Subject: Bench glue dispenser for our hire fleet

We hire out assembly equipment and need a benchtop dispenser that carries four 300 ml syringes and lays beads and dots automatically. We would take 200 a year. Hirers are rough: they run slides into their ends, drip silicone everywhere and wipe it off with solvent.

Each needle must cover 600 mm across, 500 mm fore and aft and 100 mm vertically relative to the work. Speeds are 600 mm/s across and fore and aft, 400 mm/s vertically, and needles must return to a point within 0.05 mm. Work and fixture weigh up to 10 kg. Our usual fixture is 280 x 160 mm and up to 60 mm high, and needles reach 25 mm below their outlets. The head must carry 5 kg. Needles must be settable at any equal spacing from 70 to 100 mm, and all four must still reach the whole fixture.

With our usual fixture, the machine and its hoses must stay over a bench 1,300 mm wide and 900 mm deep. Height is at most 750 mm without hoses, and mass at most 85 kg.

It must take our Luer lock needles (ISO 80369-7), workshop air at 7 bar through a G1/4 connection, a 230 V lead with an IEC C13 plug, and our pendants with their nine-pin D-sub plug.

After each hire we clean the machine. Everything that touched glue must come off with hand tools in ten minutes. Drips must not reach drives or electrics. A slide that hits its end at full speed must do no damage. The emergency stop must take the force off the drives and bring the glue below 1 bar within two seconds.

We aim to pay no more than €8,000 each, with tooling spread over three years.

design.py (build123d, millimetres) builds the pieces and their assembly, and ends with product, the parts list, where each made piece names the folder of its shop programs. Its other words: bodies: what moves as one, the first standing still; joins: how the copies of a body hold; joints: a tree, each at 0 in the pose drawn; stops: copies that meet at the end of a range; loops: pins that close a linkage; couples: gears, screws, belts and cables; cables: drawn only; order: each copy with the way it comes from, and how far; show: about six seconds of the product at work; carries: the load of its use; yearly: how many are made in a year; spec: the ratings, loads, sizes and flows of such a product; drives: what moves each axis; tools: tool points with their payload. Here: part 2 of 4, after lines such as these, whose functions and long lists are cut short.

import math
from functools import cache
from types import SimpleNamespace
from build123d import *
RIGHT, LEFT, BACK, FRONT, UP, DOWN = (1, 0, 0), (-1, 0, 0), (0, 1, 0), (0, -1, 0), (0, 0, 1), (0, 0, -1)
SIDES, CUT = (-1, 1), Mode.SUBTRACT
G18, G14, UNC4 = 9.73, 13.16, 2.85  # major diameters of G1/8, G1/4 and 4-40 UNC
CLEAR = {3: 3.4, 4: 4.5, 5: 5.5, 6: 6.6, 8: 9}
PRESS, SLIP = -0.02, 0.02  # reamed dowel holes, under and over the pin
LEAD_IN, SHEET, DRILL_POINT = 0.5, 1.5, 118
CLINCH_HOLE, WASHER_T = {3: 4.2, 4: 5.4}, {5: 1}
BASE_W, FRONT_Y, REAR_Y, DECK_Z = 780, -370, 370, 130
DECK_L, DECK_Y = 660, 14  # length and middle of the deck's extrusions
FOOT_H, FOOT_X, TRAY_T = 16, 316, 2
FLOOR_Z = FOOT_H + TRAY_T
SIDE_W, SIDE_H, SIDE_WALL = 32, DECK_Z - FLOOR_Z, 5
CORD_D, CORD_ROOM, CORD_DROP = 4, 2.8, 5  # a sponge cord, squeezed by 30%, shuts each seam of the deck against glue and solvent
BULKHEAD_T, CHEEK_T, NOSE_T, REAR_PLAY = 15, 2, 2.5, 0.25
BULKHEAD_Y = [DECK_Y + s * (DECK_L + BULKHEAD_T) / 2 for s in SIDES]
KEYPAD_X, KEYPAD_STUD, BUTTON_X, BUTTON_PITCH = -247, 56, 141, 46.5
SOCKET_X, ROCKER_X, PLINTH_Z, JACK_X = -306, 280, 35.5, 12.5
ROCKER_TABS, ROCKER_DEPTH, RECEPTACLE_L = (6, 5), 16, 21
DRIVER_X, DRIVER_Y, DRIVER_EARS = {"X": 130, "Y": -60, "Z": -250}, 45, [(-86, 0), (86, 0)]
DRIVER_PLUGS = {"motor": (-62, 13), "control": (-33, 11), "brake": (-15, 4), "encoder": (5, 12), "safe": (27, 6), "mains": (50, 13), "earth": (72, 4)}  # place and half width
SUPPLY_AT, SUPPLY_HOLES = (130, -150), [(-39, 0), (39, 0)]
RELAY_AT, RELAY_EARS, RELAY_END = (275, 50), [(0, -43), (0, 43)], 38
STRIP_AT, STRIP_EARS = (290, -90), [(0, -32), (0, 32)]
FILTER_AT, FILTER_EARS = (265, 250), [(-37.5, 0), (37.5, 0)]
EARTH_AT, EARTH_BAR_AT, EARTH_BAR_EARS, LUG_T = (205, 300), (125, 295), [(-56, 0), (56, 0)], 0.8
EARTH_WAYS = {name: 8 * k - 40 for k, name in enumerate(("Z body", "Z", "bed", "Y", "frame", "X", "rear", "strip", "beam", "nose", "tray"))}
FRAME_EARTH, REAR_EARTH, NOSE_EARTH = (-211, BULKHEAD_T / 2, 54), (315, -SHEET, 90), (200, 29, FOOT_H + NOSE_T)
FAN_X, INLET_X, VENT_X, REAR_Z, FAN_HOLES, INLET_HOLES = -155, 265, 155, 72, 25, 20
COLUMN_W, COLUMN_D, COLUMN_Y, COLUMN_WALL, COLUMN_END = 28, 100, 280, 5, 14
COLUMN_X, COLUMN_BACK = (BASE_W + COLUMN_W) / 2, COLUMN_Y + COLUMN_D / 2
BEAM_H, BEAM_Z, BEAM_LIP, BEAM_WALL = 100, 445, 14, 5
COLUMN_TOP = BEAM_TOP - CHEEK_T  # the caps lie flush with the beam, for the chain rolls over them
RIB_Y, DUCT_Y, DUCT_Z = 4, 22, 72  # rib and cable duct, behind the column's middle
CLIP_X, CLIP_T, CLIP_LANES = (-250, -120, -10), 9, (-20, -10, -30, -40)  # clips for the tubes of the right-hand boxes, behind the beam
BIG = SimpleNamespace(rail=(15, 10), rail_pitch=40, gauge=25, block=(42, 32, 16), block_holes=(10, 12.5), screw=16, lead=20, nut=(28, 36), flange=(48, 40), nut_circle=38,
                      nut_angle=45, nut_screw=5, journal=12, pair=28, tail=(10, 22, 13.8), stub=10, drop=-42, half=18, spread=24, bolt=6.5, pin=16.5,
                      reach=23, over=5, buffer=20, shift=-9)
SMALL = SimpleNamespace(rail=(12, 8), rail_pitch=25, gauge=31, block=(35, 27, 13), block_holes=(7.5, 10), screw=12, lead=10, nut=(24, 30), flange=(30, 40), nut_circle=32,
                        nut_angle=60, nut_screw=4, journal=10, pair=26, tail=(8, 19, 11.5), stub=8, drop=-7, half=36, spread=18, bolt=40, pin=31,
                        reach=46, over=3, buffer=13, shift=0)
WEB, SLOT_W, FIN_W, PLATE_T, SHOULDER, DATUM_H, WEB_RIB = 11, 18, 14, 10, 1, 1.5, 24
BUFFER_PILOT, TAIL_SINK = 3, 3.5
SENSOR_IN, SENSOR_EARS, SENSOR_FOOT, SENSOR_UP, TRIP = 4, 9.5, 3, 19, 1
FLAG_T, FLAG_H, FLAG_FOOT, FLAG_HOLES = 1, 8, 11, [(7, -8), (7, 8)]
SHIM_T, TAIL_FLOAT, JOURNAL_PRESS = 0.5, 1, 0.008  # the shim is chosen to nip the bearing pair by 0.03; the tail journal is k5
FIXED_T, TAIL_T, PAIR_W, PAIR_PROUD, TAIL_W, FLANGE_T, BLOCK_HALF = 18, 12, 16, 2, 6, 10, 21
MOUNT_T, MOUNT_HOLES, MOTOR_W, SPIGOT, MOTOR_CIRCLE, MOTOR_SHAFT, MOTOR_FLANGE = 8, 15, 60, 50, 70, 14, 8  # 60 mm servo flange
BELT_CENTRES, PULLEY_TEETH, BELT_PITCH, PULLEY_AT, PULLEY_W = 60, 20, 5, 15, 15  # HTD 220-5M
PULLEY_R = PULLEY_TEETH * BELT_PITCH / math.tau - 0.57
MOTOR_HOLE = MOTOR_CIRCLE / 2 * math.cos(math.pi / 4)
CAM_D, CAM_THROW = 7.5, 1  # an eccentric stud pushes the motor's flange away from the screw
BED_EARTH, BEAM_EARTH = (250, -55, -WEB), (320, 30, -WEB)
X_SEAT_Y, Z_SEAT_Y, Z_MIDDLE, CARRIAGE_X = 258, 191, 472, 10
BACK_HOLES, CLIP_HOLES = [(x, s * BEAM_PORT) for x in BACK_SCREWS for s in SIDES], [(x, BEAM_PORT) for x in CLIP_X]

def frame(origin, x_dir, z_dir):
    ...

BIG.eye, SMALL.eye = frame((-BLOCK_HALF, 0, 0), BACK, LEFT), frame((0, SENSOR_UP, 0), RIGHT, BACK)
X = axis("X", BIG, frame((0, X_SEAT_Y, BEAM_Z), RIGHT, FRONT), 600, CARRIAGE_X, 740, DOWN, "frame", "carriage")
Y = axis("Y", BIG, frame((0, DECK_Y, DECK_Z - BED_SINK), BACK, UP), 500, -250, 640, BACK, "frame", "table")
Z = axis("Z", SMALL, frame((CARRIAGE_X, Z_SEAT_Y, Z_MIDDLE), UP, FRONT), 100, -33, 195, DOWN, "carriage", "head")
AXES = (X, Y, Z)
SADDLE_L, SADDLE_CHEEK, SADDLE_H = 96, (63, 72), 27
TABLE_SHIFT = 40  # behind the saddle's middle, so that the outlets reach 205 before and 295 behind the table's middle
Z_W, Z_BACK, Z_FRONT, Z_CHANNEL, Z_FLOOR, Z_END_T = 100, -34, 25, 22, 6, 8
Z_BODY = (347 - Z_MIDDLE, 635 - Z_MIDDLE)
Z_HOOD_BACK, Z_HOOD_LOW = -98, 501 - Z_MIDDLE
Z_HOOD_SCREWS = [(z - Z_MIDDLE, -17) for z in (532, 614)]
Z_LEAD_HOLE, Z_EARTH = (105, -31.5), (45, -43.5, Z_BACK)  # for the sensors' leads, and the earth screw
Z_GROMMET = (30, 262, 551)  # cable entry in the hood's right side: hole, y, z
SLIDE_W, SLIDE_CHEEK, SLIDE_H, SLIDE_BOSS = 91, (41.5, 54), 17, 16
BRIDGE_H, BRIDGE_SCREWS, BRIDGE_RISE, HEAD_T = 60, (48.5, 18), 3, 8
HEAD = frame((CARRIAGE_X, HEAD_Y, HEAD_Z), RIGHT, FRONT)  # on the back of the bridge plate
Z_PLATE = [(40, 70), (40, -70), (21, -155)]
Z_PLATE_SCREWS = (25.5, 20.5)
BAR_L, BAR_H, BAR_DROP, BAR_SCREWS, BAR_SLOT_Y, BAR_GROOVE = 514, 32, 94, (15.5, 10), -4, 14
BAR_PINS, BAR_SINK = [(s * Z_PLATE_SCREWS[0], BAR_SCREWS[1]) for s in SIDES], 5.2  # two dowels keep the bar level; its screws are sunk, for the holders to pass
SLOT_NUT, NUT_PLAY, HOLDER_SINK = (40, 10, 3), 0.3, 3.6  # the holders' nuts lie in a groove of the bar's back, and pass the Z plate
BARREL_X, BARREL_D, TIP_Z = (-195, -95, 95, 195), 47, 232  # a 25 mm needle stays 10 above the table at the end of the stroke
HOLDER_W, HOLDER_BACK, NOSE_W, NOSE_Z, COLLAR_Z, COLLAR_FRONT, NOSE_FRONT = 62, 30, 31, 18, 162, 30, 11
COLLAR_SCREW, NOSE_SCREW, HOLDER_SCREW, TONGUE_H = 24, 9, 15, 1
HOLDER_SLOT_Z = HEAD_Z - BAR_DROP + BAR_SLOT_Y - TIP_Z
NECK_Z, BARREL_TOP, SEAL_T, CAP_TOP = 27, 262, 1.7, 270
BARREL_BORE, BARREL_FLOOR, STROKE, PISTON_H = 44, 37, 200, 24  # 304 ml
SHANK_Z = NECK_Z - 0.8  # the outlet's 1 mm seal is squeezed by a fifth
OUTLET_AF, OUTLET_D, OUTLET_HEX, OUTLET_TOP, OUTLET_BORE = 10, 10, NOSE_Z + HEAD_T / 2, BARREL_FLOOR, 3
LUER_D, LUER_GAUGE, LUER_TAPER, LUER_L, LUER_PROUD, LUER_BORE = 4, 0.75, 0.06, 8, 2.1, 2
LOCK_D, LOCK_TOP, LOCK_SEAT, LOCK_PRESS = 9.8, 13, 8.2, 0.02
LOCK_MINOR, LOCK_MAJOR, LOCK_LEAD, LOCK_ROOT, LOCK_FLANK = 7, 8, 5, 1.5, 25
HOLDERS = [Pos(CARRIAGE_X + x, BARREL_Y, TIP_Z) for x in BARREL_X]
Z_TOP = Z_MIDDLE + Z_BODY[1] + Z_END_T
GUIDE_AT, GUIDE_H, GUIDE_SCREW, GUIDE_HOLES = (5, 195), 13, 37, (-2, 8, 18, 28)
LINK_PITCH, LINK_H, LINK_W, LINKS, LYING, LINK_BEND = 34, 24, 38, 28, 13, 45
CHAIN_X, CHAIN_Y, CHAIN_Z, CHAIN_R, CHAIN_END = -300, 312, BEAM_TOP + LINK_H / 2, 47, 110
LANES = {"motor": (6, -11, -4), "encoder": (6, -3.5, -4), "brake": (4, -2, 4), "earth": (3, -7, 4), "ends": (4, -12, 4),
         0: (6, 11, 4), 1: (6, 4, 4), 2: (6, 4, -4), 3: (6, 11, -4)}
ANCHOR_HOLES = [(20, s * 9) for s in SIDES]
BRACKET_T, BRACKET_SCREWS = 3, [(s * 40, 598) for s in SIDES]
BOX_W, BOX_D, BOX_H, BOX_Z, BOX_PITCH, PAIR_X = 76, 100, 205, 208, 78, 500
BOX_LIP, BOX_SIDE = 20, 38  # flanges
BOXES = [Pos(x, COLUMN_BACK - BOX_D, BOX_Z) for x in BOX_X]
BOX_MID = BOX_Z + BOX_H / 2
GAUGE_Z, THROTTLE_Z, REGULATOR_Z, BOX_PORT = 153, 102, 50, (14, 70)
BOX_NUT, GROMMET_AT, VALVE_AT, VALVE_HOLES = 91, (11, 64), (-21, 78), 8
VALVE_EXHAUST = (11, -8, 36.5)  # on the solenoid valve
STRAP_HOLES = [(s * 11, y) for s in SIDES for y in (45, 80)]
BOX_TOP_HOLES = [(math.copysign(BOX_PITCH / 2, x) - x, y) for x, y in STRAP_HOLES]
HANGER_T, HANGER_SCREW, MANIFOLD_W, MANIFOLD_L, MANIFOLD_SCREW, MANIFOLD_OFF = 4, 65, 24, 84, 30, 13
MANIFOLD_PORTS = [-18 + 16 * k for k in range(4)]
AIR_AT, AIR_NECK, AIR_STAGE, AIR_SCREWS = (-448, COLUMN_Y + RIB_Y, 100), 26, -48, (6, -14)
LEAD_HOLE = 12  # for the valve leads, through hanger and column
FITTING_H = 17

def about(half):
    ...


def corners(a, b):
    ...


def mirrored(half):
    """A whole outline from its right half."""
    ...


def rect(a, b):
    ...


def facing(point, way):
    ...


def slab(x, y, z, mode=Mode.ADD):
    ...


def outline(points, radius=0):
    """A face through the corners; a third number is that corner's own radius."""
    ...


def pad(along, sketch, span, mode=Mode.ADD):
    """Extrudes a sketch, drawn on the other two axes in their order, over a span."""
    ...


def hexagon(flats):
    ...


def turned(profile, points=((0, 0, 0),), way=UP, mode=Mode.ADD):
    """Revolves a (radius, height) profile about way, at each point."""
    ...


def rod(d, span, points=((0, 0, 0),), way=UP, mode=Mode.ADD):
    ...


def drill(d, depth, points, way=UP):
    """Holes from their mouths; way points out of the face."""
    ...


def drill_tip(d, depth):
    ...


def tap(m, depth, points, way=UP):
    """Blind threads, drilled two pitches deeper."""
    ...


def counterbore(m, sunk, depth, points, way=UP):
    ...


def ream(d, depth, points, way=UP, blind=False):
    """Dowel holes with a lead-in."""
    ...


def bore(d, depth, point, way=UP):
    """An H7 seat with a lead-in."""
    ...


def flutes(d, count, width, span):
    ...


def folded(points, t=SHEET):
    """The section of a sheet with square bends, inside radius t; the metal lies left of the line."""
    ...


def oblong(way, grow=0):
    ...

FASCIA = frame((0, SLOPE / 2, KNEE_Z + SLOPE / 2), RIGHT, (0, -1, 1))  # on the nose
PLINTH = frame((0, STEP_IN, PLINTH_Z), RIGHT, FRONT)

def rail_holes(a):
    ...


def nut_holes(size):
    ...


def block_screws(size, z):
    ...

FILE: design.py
def make_z_motor_hood():
    half, back = Z_W / 2 + SHEET, Z_HOOD_BACK - SHEET
    with BuildPart() as hood:
        pad("x", folded([(-half, -8), (-half, back), (half, back), (half, -8)]), (Z_HOOD_LOW, Z_BODY[1] + Z_END_T))
        for s in SIDES:
            drill(CLEAR[3], SHEET, [(x, s * half, z) for x, z in Z_HOOD_SCREWS], (0, s, 0))
        drill(CLINCH_HOLE[4], SHEET, [(z - Z_MIDDLE, x, back) for x, z in BRACKET_SCREWS], DOWN)
        drill(Z_GROMMET[0], SHEET, [(Z_GROMMET[2] - Z_MIDDLE, -half, Z_SEAT_Y - Z_GROMMET[1])], FRONT)
    return hood.part


def make_chain_bracket():
    """From the back of the Z hood over the chain's moving end."""
    hood, top = Z_SEAT_Y - Z_HOOD_BACK + SHEET - CHAIN_Y, LINK_H / 2 + BRACKET_T
    with BuildPart() as bracket:
        pad("x", folded([(hood + 17, top), (hood, top), (hood, top - 25)], BRACKET_T), (-48, CHAIN_END - 38))
        pad("z", outline(rect((CHAIN_END - 58, CHAIN_END - 13), (hood + 9, 15)), 2), (LINK_H / 2, top))
        drill(3, BRACKET_T, [(CHAIN_END - x, y, top) for x, y in ANCHOR_HOLES])
        drill(CLEAR[4], BRACKET_T, [(x, hood, z - CHAIN_Z - 2 * CHAIN_R) for x, z in BRACKET_SCREWS], FRONT)
    return bracket.part


def make_z_slide():
    """Plate, nut boss and the two cheeks that reach round the cover, in one; one side of the boss is the datum for the blocks."""
    screw, half = SMALL.drop - SMALL.block[2], SMALL.half
    flag = screw + SENSOR_UP + SENSOR_FOOT
    with BuildPart() as slide:
        pad("z", outline(rect(about(half), about(SLIDE_W / 2)), 1), (0, PLATE_T))
        for s in SIDES:
            pad("z", Pos(BRIDGE_RISE, 0) * outline(rect(about(BRIDGE_H / 2), (s * SLIDE_CHEEK[0], s * SLIDE_CHEEK[1])), 1), (PLATE_T, SLIDE_H))
        slab((-SMALL.reach, half), (-SLIDE_BOSS, SMALL.gauge - SMALL.block[1] / 2), (screw - 19, 0))
        slab(about(half), (-2, FLAG_FOOT + 2), (flag, PLATE_T), CUT)
        bore(SMALL.nut[0], SMALL.nut[1] + 1, (half, 0, screw), RIGHT)
        drill(SMALL.screw + 2, half + SMALL.reach, [(half, 0, screw)], RIGHT)
        tap(4, 12, [(half, y, screw + z) for y, z in nut_holes(SMALL)], RIGHT)
        tap(3, 6, [(x, y, flag) for y, x in FLAG_HOLES])
        counterbore(3, SLIDE_H - 5, SLIDE_H, block_screws(SMALL, SLIDE_H))
        drill(5, SLIDE_H - PLATE_T, [(BRIDGE_RISE + x, y, SLIDE_H) for y, x in corners(*BRIDGE_SCREWS)])
        ream(4 + PRESS, SLIDE_H - PLATE_T, [(BRIDGE_RISE, s * BRIDGE_SCREWS[0], SLIDE_H) for s in SIDES])
    return slide.part


def make_bridge_plate():
    with BuildPart() as plate:
        pad("z", outline(rect(about(SLIDE_CHEEK[1]), about(BRIDGE_H / 2)), 1), (0, HEAD_T))
        drill(CLEAR[5], HEAD_T, [(x, y, HEAD_T) for x, y in corners(*BRIDGE_SCREWS)])
        drill(5, HEAD_T, [(x, y, HEAD_T) for x, y in corners(*Z_PLATE_SCREWS)])
        ream(6 + PRESS, HEAD_T, [(s * Z_PLATE_SCREWS[0], 0, HEAD_T) for s in SIDES])
        ream(4 + SLIP, 4.5, [(s * BRIDGE_SCREWS[0], 0, 0) for s in SIDES], DOWN, blind=True)
    return plate.part


def make_z_plate():
    x, pitch = Z_PLATE_SCREWS
    with BuildPart() as plate:
        pad("z", outline(mirrored(Z_PLATE), 3), (0, HEAD_T))
        drill(CLEAR[5], HEAD_T, [(*p, HEAD_T) for p in corners(x, pitch)])
        ream(6 + SLIP, HEAD_T, [(s * x, 0, HEAD_T) for s in SIDES])
        ream(5 + PRESS, HEAD_T, [(a, b - BAR_DROP, HEAD_T) for a, b in BAR_PINS])
        drill(5, HEAD_T, [(s * a, b, HEAD_T) for a, b in ((20.5, -36), (12.5, -69), (BAR_SCREWS[0], BAR_SCREWS[1] - BAR_DROP)) for s in SIDES])
        drill(4, HEAD_T, [(s * a, b, HEAD_T) for a, b in ((x, 2 * pitch), (x, 3 * pitch), (12.5, -150.5)) for s in SIDES])  # for other heads
    return plate.part


def make_crossbar():
    with BuildPart() as bar:
        pad("z", outline(rect(about(BAR_L / 2), about(BAR_H / 2)), 1), (0, HEAD_T))
        slab(about(BAR_L / 2), (BAR_SLOT_Y - BAR_GROOVE / 2, BAR_SLOT_Y + BAR_GROOVE / 2), (HEAD_T - TONGUE_H - 0.5, HEAD_T), CUT)  # keeps the holders upright
        slab(about(BAR_L / 2), [BAR_SLOT_Y + y for y in about((SLOT_NUT[1] + NUT_PLAY) / 2)], (0, SLOT_NUT[2] + NUT_PLAY), CUT)
        with BuildSketch(), Locations((0, BAR_SLOT_Y)):
            SlotOverall(BAR_L - 12, 4.6)
        extrude(amount=HEAD_T, mode=CUT)
        counterbore(5, BAR_SINK, HEAD_T, [(s * BAR_SCREWS[0], BAR_SCREWS[1], HEAD_T) for s in SIDES])
        ream(5 + SLIP, HEAD_T, [(x, y, HEAD_T) for x, y in BAR_PINS])
        counterbore(4, 4.5, HEAD_T, [(2 * x, y, HEAD_T) for x, y in BAR_PINS])  # for other heads
    return bar.part


def make_slot_nut():
    length, width, t = SLOT_NUT
    with BuildPart() as strip:
        pad("z", outline(rect(about(length / 2), about(width / 2)), 1.5), (0, t))
        drill(4, t, [(s * HOLDER_SCREW, 0, t) for s in SIDES])
    return strip.part


def make_holder_plate():
    with BuildPart() as plate:
        pad("y", outline(mirrored([(NOSE_W / 2, NOSE_Z - HEAD_T / 2), (HOLDER_W / 2, 98), (HOLDER_W / 2, COLLAR_Z + HEAD_T / 2)]), 1), (0, HEAD_T))
        slab(about(HOLDER_W / 2), (HEAD_T, HEAD_T + TONGUE_H), (HOLDER_SLOT_Z - BAR_GROOVE / 2 + 0.1, HOLDER_SLOT_Z + BAR_GROOVE / 2 - 0.1))
        counterbore(4, HOLDER_SINK, HEAD_T + TONGUE_H, [(s * HOLDER_SCREW, 0, HOLDER_SLOT_Z) for s in SIDES], FRONT)
        drill(CLEAR[3], HEAD_T, [(s * x, 0, z) for x, z in ((COLLAR_SCREW, COLLAR_Z), (NOSE_SCREW, NOSE_Z)) for s in SIDES], FRONT)
    return plate.part


def make_collar():
    with BuildPart() as collar:
        pad("z", outline(mirrored([(HOLDER_W / 2, HOLDER_BACK, 1), (HOLDER_W / 2, -14, 22), (16, -COLLAR_FRONT, 2)])), about(HEAD_T / 2))
        bore(BARREL_D + 0.5, HEAD_T, (0, 0, HEAD_T / 2))
        tap(3, 9, [(s * COLLAR_SCREW, HOLDER_BACK, 0) for s in SIDES], BACK)
        drill(4, 8, [(0, -COLLAR_FRONT, 0)], FRONT)
    return collar.part


def make_nose_support():
    """Outlet and needle drop through it from above, until the hexagon rests on it; the screw locks them there, or higher to level the four needles."""
    with BuildPart() as support:
        pad("z", outline(mirrored([(NOSE_W / 2, HOLDER_BACK, 1), (NOSE_W / 2, -NOSE_FRONT, 8)])), about(HEAD_T / 2))
        ream(OUTLET_D + SLIP, HEAD_T, [(0, 0, HEAD_T / 2)])
        tap(3, 9, [(s * NOSE_SCREW, HOLDER_BACK, 0) for s in SIDES], BACK)
        drill(4, NOSE_FRONT, [(0, -NOSE_FRONT, 0)], FRONT)
    return support.part


def outlet_profile():
    """The Luer cone, the seat of its collar, the shank that is clamped, a hexagon, and M6 into the barrel."""
    shank, collar, seat = OUTLET_D / 2 - 0.02, OUTLET_AF / 2 + 0.6, (LOCK_SEAT + LOCK_PRESS) / 2
    cone = [((LUER_D + LUER_TAPER * (z - LUER_GAUGE)) / 2, z) for z in (0.3, LUER_L)]
    return [(cone[0][0] - 0.3, 0), *cone, (seat - 0.3, LUER_L), (seat, LUER_L + 0.5), (seat, LOCK_TOP), (shank - 0.2, LOCK_TOP), (shank, LOCK_TOP + 0.3), (shank, OUTLET_HEX), (collar, OUTLET_HEX),
            (collar, SHANK_Z - 0.5), (collar - 0.8, SHANK_Z), (2.3, SHANK_Z), (2.3, SHANK_Z + 2), (3, SHANK_Z + 2), (3, OUTLET_TOP - 0.7), (2.3, OUTLET_TOP)]


def make_outlet_adapter():
    with BuildPart() as outlet:
        turned([(LUER_BORE / 2, 0), *outlet_profile(), (LUER_BORE / 2, OUTLET_TOP)])
        turned([(0, 0), (OUTLET_BORE / 2, 0), *drill_tip(OUTLET_BORE, OUTLET_TOP - LOCK_TOP)], [(0, 0, OUTLET_TOP)], mode=CUT)
        pad("z", hexagon(OUTLET_AF), (0, OUTLET_TOP), Mode.INTERSECT)
    return outlet.part


def make_lock_collar():
    """Pressed on the outlet; the needle's two lugs screw into it and draw its hub on to the cone."""
    inner, outer, step = LOCK_MINOR / 2 - 0.2, LOCK_MAJOR / 2, LUER_L - LEAD_IN
    mouth = LOCK_ROOT / 2 + (outer - inner) * math.tan(math.radians(LOCK_FLANK))
    groove = Solid.sweep(Plane.XZ * outline([(inner, -mouth), (outer, -LOCK_ROOT / 2), (outer, LOCK_ROOT / 2), (inner, mouth)]), Edge.make_helix(LOCK_LEAD, LOCK_LEAD, outer), is_frenet=True)
    with BuildPart() as collar:
        turned([(LOCK_MINOR / 2, LUER_PROUD), (LOCK_D / 2, LUER_PROUD), (LOCK_D / 2, LOCK_TOP), (LOCK_SEAT / 2 + 0.2, LOCK_TOP), (LOCK_SEAT / 2, LOCK_TOP - 0.2), (LOCK_SEAT / 2, step), (LOCK_MINOR / 2, step)])
        for turn in (0, 180):
            for k in range(2):
                add(Pos(0, 0, k * LOCK_LEAD) * Rot(0, 0, turn) * groove, mode=CUT)
    return collar.part


def make_tube_guide():
    with BuildPart() as guide:
        pad("y", outline(mirrored([(GUIDE_SCREW + 6, 0), (GUIDE_SCREW + 6, GUIDE_H, 2)])), about(7))
        drill(6.4, 14, [(x, -7, GUIDE_H / 2) for x in GUIDE_HOLES], FRONT)
        counterbore(3, 3.5, GUIDE_H, [(s * GUIDE_SCREW, 0, GUIDE_H) for s in SIDES])
    return guide.part


# ================================================================ Air boxes
def make_air_box():
    back, half, relief = BOX_D - SHEET, BOX_W / 2, 2 * SHEET + 0.3
    with BuildPart() as box:
        pad("x", folded([(back, BOX_H - BOX_LIP), (back, BOX_H), (0, BOX_H), (0, 0), (back, 0), (back, BOX_LIP)]), about(half - relief))
        pad("z", folded([(-half, BOX_SIDE), (-half, 0), (half, 0), (half, BOX_SIDE)]), (relief, BOX_H - relief))
        for s, z in zip(SIDES, (0, BOX_H - SHEET)):  # beyond the corner reliefs the flanges close up
            slab(about(half - SHEET - 0.5), (relief + 1, back - relief - 1), (z, z + SHEET))
            slab((s * half, s * (half - SHEET)), (relief + 1, BOX_SIDE), (0, BOX_H))
        for d, z in ((40.5, GAUGE_Z), (12.5, THROTTLE_Z), (30.5, REGULATOR_Z)):
            drill(d, SHEET, [(0, 0, z)], FRONT)
        drill(10, SHEET, [(*BOX_PORT, z) for z in (SHEET, BOX_H)])
        drill(CLINCH_HOLE[3], SHEET, [(x, y, BOX_H) for x, y in BOX_TOP_HOLES])
        drill(CLEAR[3], SHEET, [(VALVE_AT[0], VALVE_AT[1] + s * VALVE_HOLES, SHEET) for s in SIDES])
        drill(CLINCH_HOLE[4], SHEET, [(0, back, BOX_H / 2 + s * BOX_NUT) for s in SIDES], BACK)
    return box.part


def make_air_box_cover():
    with BuildPart() as cover:
        pad("z", folded([(BOX_W / 2, BOX_SIDE + 0.5), (BOX_W / 2, BOX_D), (-BOX_W / 2, BOX_D), (-BOX_W / 2, BOX_SIDE + 0.5)]), (0, BOX_H))
        drill(CLEAR[4], SHEET, [(0, BOX_D, BOX_H / 2 + s * BOX_NUT) for s in SIDES], BACK)
        drill(20, SHEET, [(GROMMET_AT[0], BOX_D, GROMMET_AT[1])], BACK)
    return cover.part


def make_box_strap():
    with BuildPart() as strap:
        pad("z", outline(rect(about(15.5), (STRAP_HOLES[0][1] - 7, STRAP_HOLES[1][1] + 7)), 3), (0, SHEET))
        drill(CLEAR[3], SHEET, [(x, y, SHEET) for x, y in STRAP_HOLES])
    return strap.part


def make_box_hanger():
    """Carries a pair of boxes from the back of a column"""
    column, top = COLUMN_X - PAIR_X, BOX_NUT + 9
    half = [(column - 12, HANGER_SCREW + 12), (column + 24, HANGER_SCREW + 12), (column + 44, top), (72, top)]
    with BuildPart() as hanger:
        pad("y", outline(half + [(x, -z) for x, z in reversed(half)], 4), (0, HANGER_T))
        for s in SIDES:
            pad("y", outline(rect((s * 15, s * 63), about(70)), 8), (0, HANGER_T), CUT)
        drill(CLEAR[4], HANGER_T, [(x, 0, z) for x, z in corners(BOX_PITCH / 2, BOX_NUT)], FRONT)
        drill(CLEAR[5], HANGER_T, [(column, 0, s * HANGER_SCREW) for s in SIDES], FRONT)
        drill(LEAD_HOLE + 0.5, HANGER_T, [(column, 0, 0)], FRONT)
        drill(4, HANGER_T, [(0, 0, s * MANIFOLD_SCREW) for s in SIDES], FRONT)
    return hanger.part


def make_manifold():
    """Four G1/8 outlets on one gallery, fed from below"""
    with BuildPart() as manifold:
        slab((-7, 23), (0, MANIFOLD_W), about(MANIFOLD_L / 2))
        ports, inlet = [(MANIFOLD_OFF, MANIFOLD_W, z) for z in MANIFOLD_PORTS], [(MANIFOLD_OFF, 8, -MANIFOLD_L / 2)]
        tap(G18, 8, ports, BACK)
        turned([(0, 0), (2.25, 0), *drill_tip(4.5, MANIFOLD_W - 8)], ports, BACK, CUT)
        tap(G18, 8, inlet, DOWN)
        turned([(0, 0), (4.4, 0), *drill_tip(8.8, MANIFOLD_L / 2 + MANIFOLD_PORTS[-1] + 4)], inlet, DOWN, CUT)
        counterbore(4, 2.8, MANIFOLD_W, [(0, MANIFOLD_W, s * MANIFOLD_SCREW) for s in SIDES], BACK)
    return manifold.part


def make_filter_bracket():
    wall, top = -COLUMN_X - COLUMN_W / 2 - AIR_AT[0], AIR_NECK + BRACKET_T
    with BuildPart() as bracket:
        pad("y", folded([(wall, AIR_SCREWS[1] - 9), (wall, top), (-20, top)], BRACKET_T), about(25))
        drill(30.5, BRACKET_T, [(0, 0, top)])
        slab((-21, 0), about(30.5 / 2), (AIR_NECK, top), CUT)  # the unit slides out to the side, for its bowls nearly reach the bench
        drill(CLEAR[4], BRACKET_T, [(wall, 0, z) for z in AIR_SCREWS], RIGHT)
    return bracket.part


# ================================================================ Bought parts
HEADS = {"ISO4762": {3: (5.5, 3, 2.5), 4: (7, 4, 3), 5: (8.5, 5, 4), 6: (10, 6, 5), 8: (13, 8, 6)}, "ISO7380": {3: (5.7, 1.65, 2), 4: (7.6, 2.2, 2.5), 5: (9.5, 2.75, 3)}}


@cache
def screw(name):
    standard, size = name.split(" M")
    m, length = map(int, size.split("x"))
    tip = [(0, -length), (0.4 * m, -length), (m / 2, 0.1 * m - length), (m / 2, 0)]
    d, h, key = HEADS[standard][m] if standard in HEADS else (m, 0, m / 2)
    head = {"ISO4762": [(d / 2, 0), (d / 2, 0.9 * h), (0.45 * d, h)], "ISO7380": [(d / 2, 0), (d / 2, 0.2 * h), (0.4 * d, 0.65 * h), (0.25 * d, h)], "ISO4026": []}[standard]
    with BuildPart() as part:
        turned(tip + head + [(0, h)])
        pad("z", hexagon(key), (h - 0.45 * m, h), CUT)
    return part.part


@cache
def dowel(d, length):
    with BuildPart() as pin:
        turned([(0, 0), (0.4 * d, 0), (d / 2, 0.1 * d), (d / 2, length - 0.1 * d), (0.4 * d, length), (0, length)])
    return pin.part


@cache
def ring(inside, outside, width):
    with BuildPart() as part:
        turned(rect((inside / 2, outside / 2), (0, width)))
    return part.part


@cache
def nut(d, flats, height):
    with BuildPart() as part:
        pad("z", hexagon(flats), (0, height))
        rod(d, (0, height), mode=CUT)
    return part.part


@cache
def ring_nut(d, outside, height):
    with BuildPart() as part:
        turned([(d / 2, 0), (outside / 2, 0), (outside / 2, height - 1), (outside / 2 - 1, height), (d / 2, height)])
        flutes(outside, 12, 1.6, (1.5, height))
    return part.part


@cache
def thumb_screw():
    with BuildPart() as part:
        turned([(0, -8), (1.6, -8), (2, -7.6), (2, 0), (7, 0), (7, 3.4), (6.4, 4), (0, 4)])
        flutes(14, 20, 0.7, (0, 4))
    return part.part


@cache
def clinch_nut(m):
    (d, height), shank = {3: (6.3, 1.5), 4: (7.9, 2)}[m], CLINCH_HOLE[m] / 2
    with BuildPart() as part:
        turned([(m / 2, -0.9), (shank, -0.9), (shank, 0), (d / 2, 0), (d / 2, height), (m / 2, height)])
    return part.part


NUTS = {3: (5.5, 2.4, 4), 4: (7, 3.2, 5), 5: (8, 4.7, 6.2)}  # across flats, height, height with a nylon insert


@cache
def nylon_nut(m):
    flats, body, top = NUTS[m]
    with BuildPart() as part:
        add(nut(m, flats, body))
        turned([(m / 2, body), (0.47 * flats, body), (0.47 * flats, top - 0.6), (0.4 * flats, top), (m / 2, top)])
    return part.part


def standard_part(name):
    kind, size = name.split()
    makers = {"ISO2338": dowel, "ISO10511": nylon_nut, "CLINCH": clinch_nut, "ISO4032": lambda m: nut(m, *NUTS[m][:2]),
              "ISO7089": lambda m: ring(m + 0.3, m + 5, WASHER_T[m]), "STANDOFF": lambda m, length: ring(m, CLINCH_HOLE[m], length)}
    return makers[kind](*map(int, size.lstrip("M").split("x"))) if kind in makers else screw(name)


def toothed_washer():
    with BuildPart() as part:
        add(ring(4.3, 8, LUG_T))
        flutes(8, 8, 1.4, (0, LUG_T))
    return part.part


def earth_lug():
    with BuildPart() as part:
        pad("z", outline(rect((-4.5, 16), about(4.5)), 4), (0, LUG_T))
        slab((8, 15), about(3), (LUG_T, 5))
        drill(4.3, LUG_T, [(0, 0, LUG_T)])
    return part.part


@cache
def grommet(hole, wall=SHEET):
    r = hole / 2
    with BuildPart() as part:
        turned([(r - 2, -wall - 1.5), (r + 2, -wall - 1.5), (r + 2, -wall), (r, -wall), (r, 0), (r + 2, 0), (r + 2, 1.5), (r - 2, 1.5)])
    return part.part


@cache
def slot_grommet(way, wall):
    with BuildPart() as part:
        pad("z", oblong(way), (-wall, 0))
        for span in ((0, 1), (-wall - 1, -wall)):
            pad("z", oblong(way, 1), span)
        pad("z", oblong(way, -1), (-wall - 1, 1), CUT)
    return part.part


def deck_seal():
    with BuildPart() as part:
        rod(CORD_D, about(DECK_L / 2), way=BACK)
    return part.part


def tube_clip():
    with BuildPart() as part:
        pad("x", outline([(0, 6), (0, -46), (CLIP_T, -46, 4), (CLIP_T, 6, 1)]), about(6))
        drill(6.4, 12, [(6, CLIP_T / 2, z) for z in CLIP_LANES], RIGHT)
        for z in CLIP_LANES:
            slab(about(6), (0, CLIP_T / 2), (z - 3, z + 3), CUT)
        drill(CLEAR[3], CLIP_T, [(0, CLIP_T, 0)], BACK)
    return part.part


@cache
def foot():
    with BuildPart() as part:
        turned([(0, 0), (11, 0), (19, 5, 3), (19, FOOT_H), (4, FOOT_H), (4, FOOT_H + 15), (0, FOOT_H + 15)])
    return part.part


def guide_rail(a):
    w, h = a.size.rail
    with BuildPart() as part:
        pad("x", outline(mirrored([(w / 2, 0), (w / 2, h - 3.6), (w / 2 - 1, h - 2.6), (w / 2, h - 1.6), (w / 2, h)])), about(a.rail / 2))
        counterbore(3, 4.5, h, [(x, 0, h) for x in rail_holes(a)])
    return part.part


def guide_block(size):
    (length, width, top), (w, h) = size.block, size.rail
    with BuildPart() as part:
        slab(about(length / 2 - 6), about(width / 2), (top / 4, top))
        slab(about(length / 2), about(width / 2 - 0.5), (top / 4, top - 0.5))  # return caps and wipers
        pad("x", outline(mirrored([(w / 2 + 0.05, 0), (w / 2 + 0.05, h - 3.6), (w / 2 - 0.95, h - 2.6), (w / 2 + 0.05, h - 1.6), (w / 2 + 0.05, h + 0.3)])), about(length / 2), CUT)
        drill(3, 4, [(x, y, top) for x, y in corners(*size.block_holes)])
    return part.part


KEY_W, KEY_SPAN = {8: 2, 10: 3, 14: 5}, (2, 12)


def key(d, span, play=0, mode=Mode.ADD):
    """A DIN 6885 key in a shaft of that size, or its way."""
    w = KEY_W[d]
    slab((d / 2 - 0.6 * w, d / 2 + 0.4 * w + 10 * play), about(w / 2 + play), span, mode)


def parallel_key(size):
    with BuildPart() as part:
        key(size.stub, KEY_SPAN)
    return part.part


def ball_screw(a):
    size, shoulder, pulley = a.size, a.end + FIXED_T + PAIR_PROUD - PAIR_W, a.end + FIXED_T + PULLEY_AT
    tail, seat = (size.tail[0] + JOURNAL_PRESS) / 2, -a.end - TAIL_SINK
    end = seat - TAIL_W - 2
    with BuildPart() as part:
        turned([(0, end), (tail - LEAD_IN, end), (tail, end + LEAD_IN), (tail, seat), (tail + 1.5, seat), (size.screw / 2, seat + 2), (size.screw / 2, shoulder), (size.journal / 2, shoulder),
                (size.journal / 2, pulley), (size.stub / 2, pulley), (size.stub / 2, pulley + PULLEY_W - LEAD_IN), (size.stub / 2 - LEAD_IN, pulley + PULLEY_W), (0, pulley + PULLEY_W)])
        key(size.stub, [pulley + z for z in KEY_SPAN], mode=CUT)
    return part.part


def ball_nut(size):
    d, length = size.nut
    with BuildPart() as part:
        rod(max(size.flange), (0, FLANGE_T))
        slab(about(size.flange[0] / 2 + (size is BIG)), about(size.flange[1] / 2 + (size is SMALL)), (0, FLANGE_T), Mode.INTERSECT)
        turned([(0, 0), (d / 2 - 0.02, 0), (d / 2 - 0.02, LEAD_IN - length), (d / 2 - LEAD_IN, -length), (0, -length)])
        rod(size.screw + 0.1, (-length, FLANGE_T), mode=CUT)
        drill(CLEAR[size.nut_screw], FLANGE_T, [(x, y, FLANGE_T) for x, y in nut_holes(size)])
    return part.part


LOCK_NUT_L = PULLEY_AT - PAIR_PROUD - 1


def lock_nut(size):
    with BuildPart() as part:
        rod(size.journal + 4, (0, LOCK_NUT_L))
        pad("z", hexagon(size.journal + 7), (LOCK_NUT_L - 5, LOCK_NUT_L))
        rod(size.journal, (0, LOCK_NUT_L), mode=CUT)
    return part.part


POWER_PLUG, ENCODER_PLUG, PLUG_H = -45, -80, 10  # behind a servo's flange


@cache
def servo(length):
    half = MOTOR_W / 2
    with BuildPart() as part:
        pad("z", outline(rect(about(half), about(half)), 3), (-MOTOR_FLANGE, 0))
        pad("z", outline(mirrored([(half - 11, -half), (half, 11 - half), (half, half - 11), (half - 11, half)])), (22 - length, -MOTOR_FLANGE))
        pad("z", outline(rect(about(half - 1), about(half - 1)), 14), (-length, 22 - length))  # encoder cap
        turned([(0, 0), (SPIGOT / 2, 0), (SPIGOT / 2, 2.5), (SPIGOT / 2 - LEAD_IN, 3), (0, 3)])
        for z in (POWER_PLUG, ENCODER_PLUG):
            slab(about(10), (-half - PLUG_H, 2 - half), (z - 8, z + 8))
        rod(MOTOR_SHAFT + 0.1, (-66, 3), mode=CUT)
        rod(31, (-56, -12), mode=CUT)
        holes = [(x, y, 0) for x, y in corners(MOTOR_HOLE, MOTOR_HOLE)]
        drill(5, MOTOR_FLANGE, holes)
        rod(10, (-length, -MOTOR_FLANGE), holes, mode=CUT)
    return part.part


@cache
def servo_rotor():
    r, end = MOTOR_SHAFT / 2, PULLEY_AT + PULLEY_W
    with BuildPart() as part:
        turned([(0, -65), (r, -65), (r, -55), (15, -55), (15, -13), (r, -13), (r, end - LEAD_IN), (r - LEAD_IN, end), (0, end)])
        key(MOTOR_SHAFT, (PULLEY_AT - 4, end - 2))
    return part.part


@cache
def pulley(d, flanged=False):
    """Only the motor's pulley has flanges, so that the belt can be slid over the other."""
    with BuildPart() as part:
        rod(2 * PULLEY_R, (0, PULLEY_W))
        with Locations((0, 0, PULLEY_W / 2)), PolarLocations(PULLEY_R - 0.6, PULLEY_TEETH):
            Cylinder(1.55, PULLEY_W, mode=CUT)
        for span in ((0, 2), (PULLEY_W - 2, PULLEY_W)) if flanged else ():
            rod(36, span)
        bore(d + 0.02, PULLEY_W, (0, 0, 0), DOWN)
        key(d, (0, PULLEY_W), 0.02, CUT)
        rod(4, (0, 18), [(0, 0, PULLEY_W / 2)], LEFT, CUT)
    return part.part


@cache
def belt():
    with BuildPart() as part:
        with BuildSketch(Plane.XY.offset(2.5)), Locations((BELT_CENTRES / 2, 0)):
            SlotCenterToCenter(BELT_CENTRES, 2 * PULLEY_R + 3.4)
            SlotCenterToCenter(BELT_CENTRES, 2 * PULLEY_R, mode=CUT)
        extrude(amount=10)
    return part.part


def tension_cam():
    """Turned by a key from the pulleys' side; drawn half way through its throw."""
    top = PULLEY_AT + 1
    with BuildPart() as part:
        rod(CAM_D, (-5, 0), [(0, CAM_THROW, 0)])
        rod(5, (0, top))
        pad("z", hexagon(2.5), (top - 3, top), CUT)
    return part.part


def buffer(size):
    inside, pilot, outside = size.screw / 2 + 0.75, size.tail[1] / 2 + 0.1, size.pair / 2
    with BuildPart() as part:
        turned([(inside, -BUFFER_PILOT), (pilot - LEAD_IN, -BUFFER_PILOT), (pilot, LEAD_IN - BUFFER_PILOT), (pilot, 0), (outside, 0), (outside, size.buffer - 4), (outside - 2, size.buffer), (inside, size.buffer)])
    return part.part


@cache
def home_sensor():
    with BuildPart() as part:
        pad("y", outline(mirrored([(13, 0), (13, SENSOR_FOOT), (6.3, SENSOR_FOOT), (6.3, 11), (2.5, 11), (2.5, 4)])), about(3.5))
        drill(3.2, SENSOR_FOOT, [(s * SENSOR_EARS, 0, SENSOR_FOOT) for s in SIDES])
    return part.part


@cache
def chain_link(studs=True, eyes=True):
    """From the studs at the origin to the eyes a pitch on; an end link has one of the two and a drilled web."""
    r, half = LINK_H / 2, LINK_W / 2
    with BuildPart() as part:
        for s in SIDES:
            outer, inner = (half - 1.9, half), (half - 4, half - 2.1)
            slab((7.5 if studs else 4, LINK_PITCH - (7.5 if eyes else -2)), (s * inner[0], s * half), about(r))
            if studs:
                rod(LINK_H + 0.6, (inner[1], half), way=(0, s, 0), mode=CUT)
                rod(LINK_H, inner, way=(0, s, 0))
                slab((0, 8), (s * inner[0], s * inner[1]), about(r))
                rod(7, (inner[0], half - 0.3), way=(0, s, 0))
            if eyes:
                eye = [(LINK_PITCH, 0, 0)]
                rod(LINK_H + 0.6, (inner[0], outer[0]), eye, (0, s, 0), CUT)
                rod(LINK_H, outer, eye, (0, s, 0))
                slab((LINK_PITCH - 8, LINK_PITCH), (s * outer[0], s * half), about(r))
                rod(7.15, outer, eye, (0, s, 0), CUT)
        if studs and eyes:
            slab((9, LINK_PITCH - 9), about(half - 4), (-r, 2.5 - r))
            slab((11, LINK_PITCH - 11), about(half - 4), (r - 2.5, r))
        else:
            slab((9, LINK_PITCH + 2) if studs else (4, LINK_PITCH - 9), about(half - 4), (-r, 2 - r))
            drill(CLEAR[3], 2, [(x if studs else LINK_PITCH - x, y, -r) for x, y in ANCHOR_HOLES], DOWN)
    return part.part


def strain_relief():
    """Grips cables and tubes; pushed under a link's bar, which its two beads straddle."""
    r, half = LINK_H / 2, LINK_W / 2 - 4
    with BuildPart() as part:
        slab((9, LINK_PITCH - 9), about(half), (2.5 - r, r - 1.7))
        slab((11, LINK_PITCH - 11), about(half), (r - 2.5, r), CUT)
        for d, y, z in LANES.values():
            rod(d, (0, LINK_PITCH), [(0, y, z)], RIGHT, CUT)
    return part.part

@cache
def barrel():
    r, inside = BARREL_D / 2, BARREL_BORE / 2
    with BuildPart() as part:
        turned([(3, NECK_Z), (5, NECK_Z), (5, 30), (r, 41, 14), (r, 243), (25, 243), (25, BARREL_TOP), (inside, BARREL_TOP), (inside, BARREL_FLOOR + 6, 12), (3, BARREL_FLOOR)])
    return part.part


@cache
def piston():
    r = BARREL_BORE / 2 - 0.03
    with BuildPart() as part:
        turned([(0, 0), (3, 0), (r, 6, 12), (r, PISTON_H), (r - 1.2, PISTON_H), (r - 1.2, 7, 11), (0, 1.5)])
    return part.part


@cache
def barrel_cap():
    roof = BARREL_TOP + SEAL_T
    with BuildPart() as part:
        turned([(25, 240), (28.5, 240, 1.5), (28.5, CAP_TOP - 3, 3), (9, CAP_TOP), (G18 / 2, CAP_TOP), (G18 / 2, roof), (25, roof)])
        flutes(57, 30, 1.4, (242, 263))
    return part.part


@cache
def fitting():
    with BuildPart() as part:
        rod(G18, (-6.5, 0))
        pad("z", hexagon(12), (0, 7))
        turned([(0, 7), (5.9, 7), (5.9, 12, 1.5), (0, 12)])
        for d, span in ((4, (-6.5, 2)), (6.1, (2, 8)), (9.6, (8, 9.5)), (8.2, (9.5, 12))):
            rod(d, span, mode=CUT)
    return part.part


@cache
def release_collar():
    with BuildPart() as part:
        turned([(3.05, 8), (4.8, 8), (4.8, 9.5), (4.1, 9.5), (4.1, 13), (6.6, 14), (6.6, FITTING_H), (3.05, FITTING_H)])
    return part.part


@cache
def socket_fitting():
    with BuildPart() as part:
        pad("z", hexagon(14), (0, 9))
        rod(12, (9, 18))
        rod(G18, (0, 7), mode=CUT)
        rod(6.1, (7, 18), mode=CUT)
    return part.part


GAUGE_SEATS = [(17.5, 6), (17.5, 5), (18.5, 5), (18.5, 4), (17.5, 4), (17.5, 1), (18.5, 1), (18.5, -1)]  # for window and dial


@cache
def gauge_case():
    with BuildPart() as part:
        turned([(0, -36), (5.5, -36), (5.5, -20), (20, -20), (20, 0), (24.5, 0), (24.5, 2), (21.5, 6, 2), *GAUGE_SEATS, (3, -1), (3, -3), (0, -3)])
    return part.part


@cache
def gauge_dial():
    with BuildPart() as part:
        rod(37, (-1, 1))
        rod(2, (-1, 1), mode=CUT)
        for count, length in ((21, 2), (6, 4.5)):
            with Locations((0, 0, 1)), PolarLocations(16.5 - length / 2, count, -45, 270, endpoint=True):
                Box(length, 0.6, 0.6, mode=CUT)
    return part.part


@cache
def gauge_pointer():
    with BuildPart() as part:
        rod(6, (-3, -1))
        rod(2, (-1, 1))
        rod(6, (1, 3))
        pad("z", Rot(0, 0, 225) * outline([(-8, -1.4), (15, -0.3), (15, 0.3), (-8, 1.4)]), (2, 2.6))
    return part.part


@cache
def gauge_glass():
    with BuildPart() as part:
        rod(37, (4, 5))
    return part.part


@cache
def regulator():
    with BuildPart() as part:
        pad("z", outline(rect(about(20), about(20)), 6), (-40, -SHEET))
        rod(30, (-SHEET, 10))
        rod(10, (-46, -40), [(14, 14, 0), (-14, 14, 0), (-14, -14, 0)])
        rod(10, (0, 24), [(0, 0, -14)], BACK)
    return part.part


@cache
def knob(d, length):
    with BuildPart() as part:
        turned([(0, 0), (d / 2, 0), (d / 2 - 0.5, length, 2), (d / 2 - 4, length), (d / 2 - 4, length - 0.6), (0, length - 0.6)])
        flutes(d, 16, 1.6, (3, length))
    return part.part


@cache
def throttle():
    with BuildPart() as part:
        slab(about(9), about(9), (-26, -SHEET))
        rod(12, (-SHEET, 5))
        rod(5, (5, 11))
        rod(10, (0, 16), [(0, 0, -14)], FRONT)
        drill(G18, 8, [(0, 0, -26)], DOWN)
    return part.part


@cache
def throttle_knob():
    with BuildPart() as part:
        with Locations((0, 0, 5)):
            add(knob(20, 13))
        rod(5, (5, 13), mode=CUT)
    return part.part


@cache
def venturi():
    with BuildPart() as part:
        rod(G18, (0, 6))
        pad("z", hexagon(14), (-58, 0))
        rod(9, (0, 15), [(0, 0, -44)], FRONT)  # vacuum
        slab((0, 19), about(4), (-57, -47))
        rod(9, (0, 10), [(14, 0, -52)], FRONT)  # exhaust
    return part.part


@cache
def solenoid_valve():
    with BuildPart() as part:
        slab(about(11), about(14), (0, 42))
        pad("z", outline(rect(about(11), about(13)), 4), (43, 70))
        rod(12, (42, 75))
        drill(3, 8, [(0, s * VALVE_HOLES, 0) for s in SIDES], DOWN)
        drill(G18, 8, [VALVE_EXHAUST], RIGHT)
    return part.part


@cache
def dump_valve():
    """A tee in the valve's exhaust. Its check valve lets the barrel's air out through a silencer, and shuts when the venturi on its branch begins to suck."""
    with BuildPart() as part:
        rod(G18, (-6, 0))
        pad("z", hexagon(12), (0, 16))
        rod(9, (0, 14), [(0, 0, 10)], BACK)  # to the venturi
        rod(11, (0, 22), [(0, 0, 10)], LEFT)  # check valve and silencer
    return part.part


def air_unit():
    """Water separator in front, filter-regulator behind it; the G1/4 inlet looks forward."""
    with BuildPart() as part:
        for y, top in ((0, AIR_NECK), (AIR_STAGE, 18)):
            pad("z", outline(rect(about(19), (y - 20, y + 20)), 3), (-20, top))
        slab(about(13), (AIR_STAGE, 0), about(13))
        pad("y", outline(rect(about(12), about(12)), 5), (AIR_STAGE - 28, AIR_STAGE))
        rod(30, (AIR_NECK, 40))
        rod(8, (18, 25), [(-12, AIR_STAGE - 12, 0)])
        rod(12, (0, 28), way=LEFT)
        drill(G14, 14, [(0, AIR_STAGE - 28, 0)], FRONT)
        drill(G18, 9, [(0, 20, 0)], BACK)
    return part.part


@cache
def air_bowl():
    with BuildPart() as part:
        turned([(17, 0), (16, -52, 10), (4, -52), (4, -62), (0, -62), (0, -50), (14, -50, 8), (15, 0)])
    return part.part


def sight_dome():
    with BuildPart() as part:
        turned([(10, 0), (9, 22, 4), (0, 22), (0, 20), (7, 20, 2), (8, 0)])
    return part.part


def supply_gauge():
    with BuildPart() as part:
        turned([(0, -20), (20.5, -20, 3), (20.5, -1), (3, -1), (3, -3), (0, -3)])
    return part.part


def supply_bezel():
    with BuildPart() as part:
        turned([(21, -1), (21, 6, 2), *GAUGE_SEATS])
    return part.part


def inlet_fitting():
    with BuildPart() as part:
        rod(G14, (-8, 0))
        pad("z", hexagon(15), (0, 4))
        rod(14, (4, 8))
        rod(6, (-8, -6), mode=CUT)
        rod(8.1, (-6, 8), mode=CUT)
    return part.part


def keypad():
    with BuildPart() as part:
        pad("z", outline(rect(about(61), about(22)), 4), (0, 3))
        chamfer(part.faces().sort_by(Axis.Z)[-1].edges(), 1)
        pad("z", outline(rect(about(55), about(19)), 2), (2, 3), CUT)
        pad("z", outline(rect(about(50), about(14)), 2.5), (-13, 0))
        rod(3, (-8, 0), [(s * KEYPAD_STUD, 0, 0) for s in SIDES])
    return part.part


DISPLAY = ((-49, -17), (1, 14))


def keypad_face():
    with BuildPart() as part:
        pad("z", outline(rect(about(55), about(19)), 2), (2, 2.6))
        for x in ((-53, -13), (-9, 53)):
            pad("z", outline(rect(x, about(16.5)), 4), (2.6, 3))
        slab(*DISPLAY, (2, 3), CUT)
    return part.part


def keypad_display():
    with BuildPart() as part:
        slab(*DISPLAY, (2, 3.2))
        with Locations((sum(DISPLAY[0]) / 2, sum(DISPLAY[1]) / 2, 3.2)), GridLocations(10.5, 1, 3, 1):
            with GridLocations(1, 4.8, 1, 3):
                Box(4, 0.9, 0.4, mode=CUT)
            with GridLocations(5.4, 4.8, 2, 2):
                Box(0.9, 3.6, 0.4, mode=CUT)
    return part.part


@cache
def keypad_key(width):
    with BuildPart() as part:
        pad("z", outline(rect(about(width / 2), about(4.2)), 3.8), (3, 4))
    return part.part


@cache
def push_button():
    with BuildPart() as part:
        turned([(0, -28), (8, -28), (8, -16), (9.5, -16), (9.5, 0), (11.5, 0), (11.5, 0.6), (9, 2.4), (7.8, 2.4), (7.8, 1), (7.4, 1), (7.4, 2.4), (0, 2.4)])
        for s in SIDES:
            slab((s * 3, s * 3.6), about(1.4), (-34, -28))
    return part.part


def stop_switch():
    with BuildPart() as part:
        turned([(0, -36), (10, -36), (10, -14), (11, -14), (11, 0), (14, 0), (14, 5), (0, 5)])
        for x, y in corners(4, 4):
            slab((x - 0.3, x + 0.3), (y - 1.4, y + 1.4), (-42, -36))
    return part.part


def stop_mushroom():
    with BuildPart() as part:
        turned([(0, 5), (14, 5), (14, 12), (11, 13), (11, 17), (17, 18), (17, 25, 3), (7, 27), (0, 27)])
    return part.part


def rocker_case():
    with BuildPart() as part:
        pad("z", outline(rect(about(16), about(13)), 1), (0, 2.5))
        pad("z", outline(rect(about(14), about(11)), 2.2), (-ROCKER_DEPTH, 0))
        slab(about(10.5), about(8.5), (-3, 2.5), CUT)
        for s in SIDES:
            pad("y", outline([(s * 14, -NOSE_T), (s * 14.6, -NOSE_T), (s * 14, -9)]), about(4))  # spring catches
        for x, y in corners(*ROCKER_TABS):
            slab((x - 0.4, x + 0.4), (y - 3, y + 3), (-ROCKER_DEPTH - 6, -ROCKER_DEPTH))
    return part.part


def receptacle():
    with BuildPart() as part:
        pad("z", outline(rect(about(2.5), about(4.5)), 1), (-RECEPTACLE_L, 0))
        slab(about(0.4), about(3), (-7, 0), CUT)
    return part.part


def rocker():
    with BuildPart() as part:
        pad("y", outline([(-10.3, -3), (10.3, -3), (10.3, 3), (0, 3.6), (-10.3, 7)]), about(8.3))
    return part.part


def d_shape(grow):
    return outline(mirrored([(8.3 + grow, 3.9 + grow), (7 + grow, -3.9 - grow)]), 2 + grow)


def socket_shell():
    with BuildPart() as part:
        pad("z", outline(rect(about(15.5), about(6.3)), 1), (-4, 0))
        pad("z", d_shape(0.8), (-8, 6))
        pad("z", d_shape(0), (-8, 6), CUT)
        drill(UNC4, 4, [(s * JACK_X, 0, 0) for s in SIDES])
    return part.part


def socket_insert():
    with BuildPart() as part:
        pad("z", d_shape(0), (-9, 6.2))
        drill(1.1, 5, [((k - 4) * 1.385, 1.42 * (-1) ** k, 6.2) for k in range(9)])
    return part.part


@cache
def hex_post(d, flats, height, stud):
    with BuildPart() as part:
        pad("z", hexagon(flats), (0, height))
        rod(d, (-stud, 0))
        drill(d, 0.7 * height, [(0, 0, height)])
    return part.part


EAR_T = 2  # feet of the units on the tray


def eared(x, y, holes):
    slab(about(x), about(y), (0, EAR_T))
    drill(CLEAR[4], EAR_T, [(*p, EAR_T) for p in holes])


@cache
def servo_driver():
    """Lying on its heat sink, plugs to the rear."""
    with BuildPart() as part:
        eared(92, 65, DRIVER_EARS)
        slab(about(80), about(65), (EAR_T, 40))
        with Locations((0, -25, 40)), GridLocations(10, 1, 14, 1):
            Box(4, 60, 4, mode=CUT)
        for x, half in DRIVER_PLUGS.values():
            slab((x - half, x + half), (65, 80), (13, 27))
    return part.part


def power_supply():
    with BuildPart() as part:
        slab(about(64.5), about(48.5), (0, 30))
        slab((50, 64.5), about(48.5), (16, 30), CUT)
        with Locations((57, 0, 19)), GridLocations(1, 9.5, 1, 8):
            Box(13, 1.2, 6)
        drill(3, 5, [(*p, 0) for p in SUPPLY_HOLES], DOWN)
    return part.part


def relay():
    with BuildPart() as part:
        eared(11.25, RELAY_END + 10, RELAY_EARS)
        pad("x", outline(mirrored([(RELAY_END, EAR_T), (RELAY_END, 62), (24, 62), (24, 84)])), about(11.25))
    return part.part


def terminal_strip():
    with BuildPart() as part:
        eared(11, 37, STRIP_EARS)
        slab(about(11), about(27), (EAR_T, 12))
        with Locations((0, 0, 15)), GridLocations(1, 13, 1, 5):
            Box(22, 2, 6)
    return part.part


def earth_bar():
    with BuildPart() as part:
        eared(61, 5, EARTH_BAR_EARS)
        slab(about(46), about(4), (EAR_T, 10))
        rod(6, (10, 12), [(x, 0, 0) for x in EARTH_WAYS.values()])
    return part.part


def mains_filter():
    with BuildPart() as part:
        eared(43, 12, FILTER_EARS)
        pad("z", outline(rect(about(26), about(32)), 3), (0, 30))
    return part.part


def mains_inlet():
    with BuildPart() as part:
        pad("z", outline(mirrored([(15, -17), (25, -4), (25, 4), (15, 17)]), 2), (0, 3))
        pad("z", outline(rect(about(13.5), about(15.5)), 2), (-24, 0))
        pad("z", outline(mirrored([(12.2, -3), (12.2, 8), (7, 13.3)])), (-14, 3), CUT)
        slab(about(11), (-13, -6), (2, 3), CUT)
        for x, y in ((-7, 3), (0, 7), (7, 3)):
            slab((x - 1, x + 1), (y - 2, y + 2), (-14, -1))
        drill(CLEAR[3], 3, [(s * INLET_HOLES, 0, 3) for s in SIDES])
    return part.part


def fan():
    with BuildPart() as part:
        pad("z", outline(rect(about(30), about(30)), 4), (-15, 0))
        rod(57, (-13, 0), mode=CUT)
        for x, y in corners(1, 1):
            pad("z", outline([(2 * x, 13 * y), (13 * x, 2 * y), (27 * x, 2 * y), (19 * x, 19 * y), (2 * x, 27 * y)]), (-15, -13), CUT)
        rod(26, (-13, -2))
        with Locations((0, 0, -7)), PolarLocations(19, 7):
            Box(15, 11, 1, rotation=(40, 0, 0))
        drill(CLEAR[4], 15, [(x, y, 0) for x, y in corners(FAN_HOLES, FAN_HOLES)])
    return part.part


# ================================================================ Places
def chain_pins(shift=0):
    """The chain's pins (x, z) with the carriage moved by shift: two level runs and a half circle, which rolls at half the carriage's speed."""
    def track(s, straight):
        turn = min(max((s - straight) / CHAIN_R, 0), math.pi)
        return CHAIN_X + min(s, straight) + CHAIN_R * math.sin(turn) - max(s - straight - math.pi * CHAIN_R, 0), CHAIN_Z + CHAIN_R * (1 - math.cos(turn))

    straight = LYING * LINK_PITCH
    for _ in range(10):
        run, pins = 0, [track(0, straight)]
        for _ in range(LINKS):
            for _ in range(7):
                run += LINK_PITCH - math.dist(track(run, straight), pins[-1])
            pins.append(track(run, straight))
        straight += (CARRIAGE_X + CHAIN_END + shift - pins[-1][0]) / 2
    return pins


def headings(pins):
    return [round(math.degrees(math.atan2(abs(q[1] - p[1]), q[0] - p[0])), 4) for p, q in zip(pins, pins[1:])]


def seats(place, points, way=UP):
    return [place * facing(p, way) for p in points]


PINS = chain_pins()
CHAIN_LINKS = [Pos(x, CHAIN_Y, z) * Rot(0, -turn, 0) for (x, z), turn in zip(PINS, headings(PINS))]
WORLD, TRAY, NOSE = Location(), Pos(0, 0, FLOOR_Z), Pos(0, FRONT_Y, 0)
DESK, SKIRT, REAR = NOSE * FASCIA, NOSE * PLINTH, frame((0, REAR_Y, REAR_Z), LEFT, BACK)
KEYPAD, AIR, UPRIGHT = DESK * Pos(KEYPAD_X, 0, 0), Pos(*AIR_AT), Rot(90, 0, 0)
BULKHEADS = [Pos(0, y, FLOOR_Z) * Rot(0, 0, turn) for y, turn in zip(BULKHEAD_Y, (0, 180))]
HANGERS = [Pos(s * PAIR_X, COLUMN_BACK, BOX_MID) * Rot(0, turn, 0) for s, turn in zip(SIDES, (180, 0))]
STRAPS = [Pos(s * PAIR_X, COLUMN_BACK - BOX_D, BOX_Z + BOX_H) for s in SIDES]
MANIFOLD = Pos(-PAIR_X, COLUMN_BACK + HANGER_T, BOX_MID)
GAUGES, THROTTLES, REGULATORS = ([box * Pos(0, 0, z) * UPRIGHT for box in BOXES] for z in (GAUGE_Z, THROTTLE_Z, REGULATOR_Z))
AIR_GAUGE = AIR * frame((-48, 0, 0), FRONT, LEFT)
BRACKET = Pos(CARRIAGE_X, CHAIN_Y, CHAIN_Z + 2 * CHAIN_R)
COLUMN_CAPS = [Pos(s * COLUMN_X, COLUMN_Y, z) * Rot(0, turn, 0) for z, turn in ((COLUMN_TOP, 0), (FLOOR_Z, 180)) for s in SIDES]
CLIPS = [Pos(x, COLUMN_BACK + SHEET, BEAM_Z + z) for x, z in CLIP_HOLES]
# Earth points: the seat, and the wall that its stud passes (none: a screw in a tapped hole). Each seat is masked in coating, and a toothed washer lies between it and the lug
EARTHS = {"tray": (TRAY * Pos(*EARTH_AT), TRAY_T), "frame": (BULKHEADS[1] * frame(FRAME_EARTH, LEFT, BACK), BULKHEAD_T),
          "rear": (Pos(0, REAR_Y, 0) * frame(REAR_EARTH, DOWN, FRONT), SHEET), "nose": (NOSE * Pos(*NOSE_EARTH), NOSE_T),
          "bed": (Y.place * frame(BED_EARTH, FRONT, DOWN), 0), "beam": (X.place * frame(BEAM_EARTH, RIGHT, DOWN), 0), "Z body": (Z.place * frame(Z_EARTH, RIGHT, DOWN), 0)}
BASE_DUCTS, BEAM_DUCTS = ([frame((s * x, COLUMN_Y + DUCT_Y, z), UP, (-s, 0, 0)) for s in SIDES] for x, z in ((BASE_W / 2 - SIDE_W, DUCT_Z), (BASE_W / 2, BEAM_Z)))
RECEPTACLES = [SKIRT * Pos(ROCKER_X + x, y, -ROCKER_DEPTH) for x, y in corners(*ROCKER_TABS)]
VALVES = [box * Pos(*VALVE_AT, SHEET) for box in BOXES]
GUIDE = Pos(CARRIAGE_X + GUIDE_AT[0], GUIDE_AT[1], Z_TOP)
TABLE = Y.slide * Pos(TABLE_SHIFT, 0, BIG.block[2] + SADDLE_H)
BAR = HEAD * Pos(0, -BAR_DROP, 2 * HEAD_T)
Z_ENDS = [Z.place * Pos(Z_BODY[0], 0, 0) * Rot(0, 0, 180), Z.place * Pos(Z_BODY[1], 0, 0)]
FITTINGS = ([holder * Pos(0, 0, CAP_TOP) for holder in HOLDERS] + [box * facing((*BOX_PORT, z), way) for z, way in ((BOX_H, UP), (0, DOWN)) for box in BOXES]
            + seats(MANIFOLD, [(MANIFOLD_OFF, MANIFOLD_W, z) for z in MANIFOLD_PORTS], BACK) + seats(MANIFOLD, [(MANIFOLD_OFF, 8, -MANIFOLD_L / 2)], DOWN) + seats(AIR, [(0, 20, 0)], BACK))
for a in AXES:
    a.motor = a.mount * Pos(BELT_CENTRES, 0, 0)
    a.nut = a.spindle * Pos(0, 0, a.at + a.size.reach - FLANGE_T)
    a.pair, a.tail = a.mount * Pos(0, 0, PAIR_PROUD - PAIR_W), a.spindle * Pos(0, 0, -a.end - TAIL_SINK - TAIL_W)
    a.eyes = [a.spindle * Pos(0, 0, s * (a.end + SENSOR_IN)) * a.size.eye for s in SIDES]
    a.flag = a.spindle * Pos(0, 0, a.at) * a.size.eye * Pos(0, 0, SENSOR_FOOT)
    a.bumpers = [a.spindle * facing((0, 0, s * a.end), (0, 0, -s)) for s in SIDES]

# Every set of screws, nuts and dowels: what it is, the body that it moves with, and its seats
# Screws in the drives and on carriage, head and table go in with medium thread-locker, except those that set the barrels
FIXINGS = {}
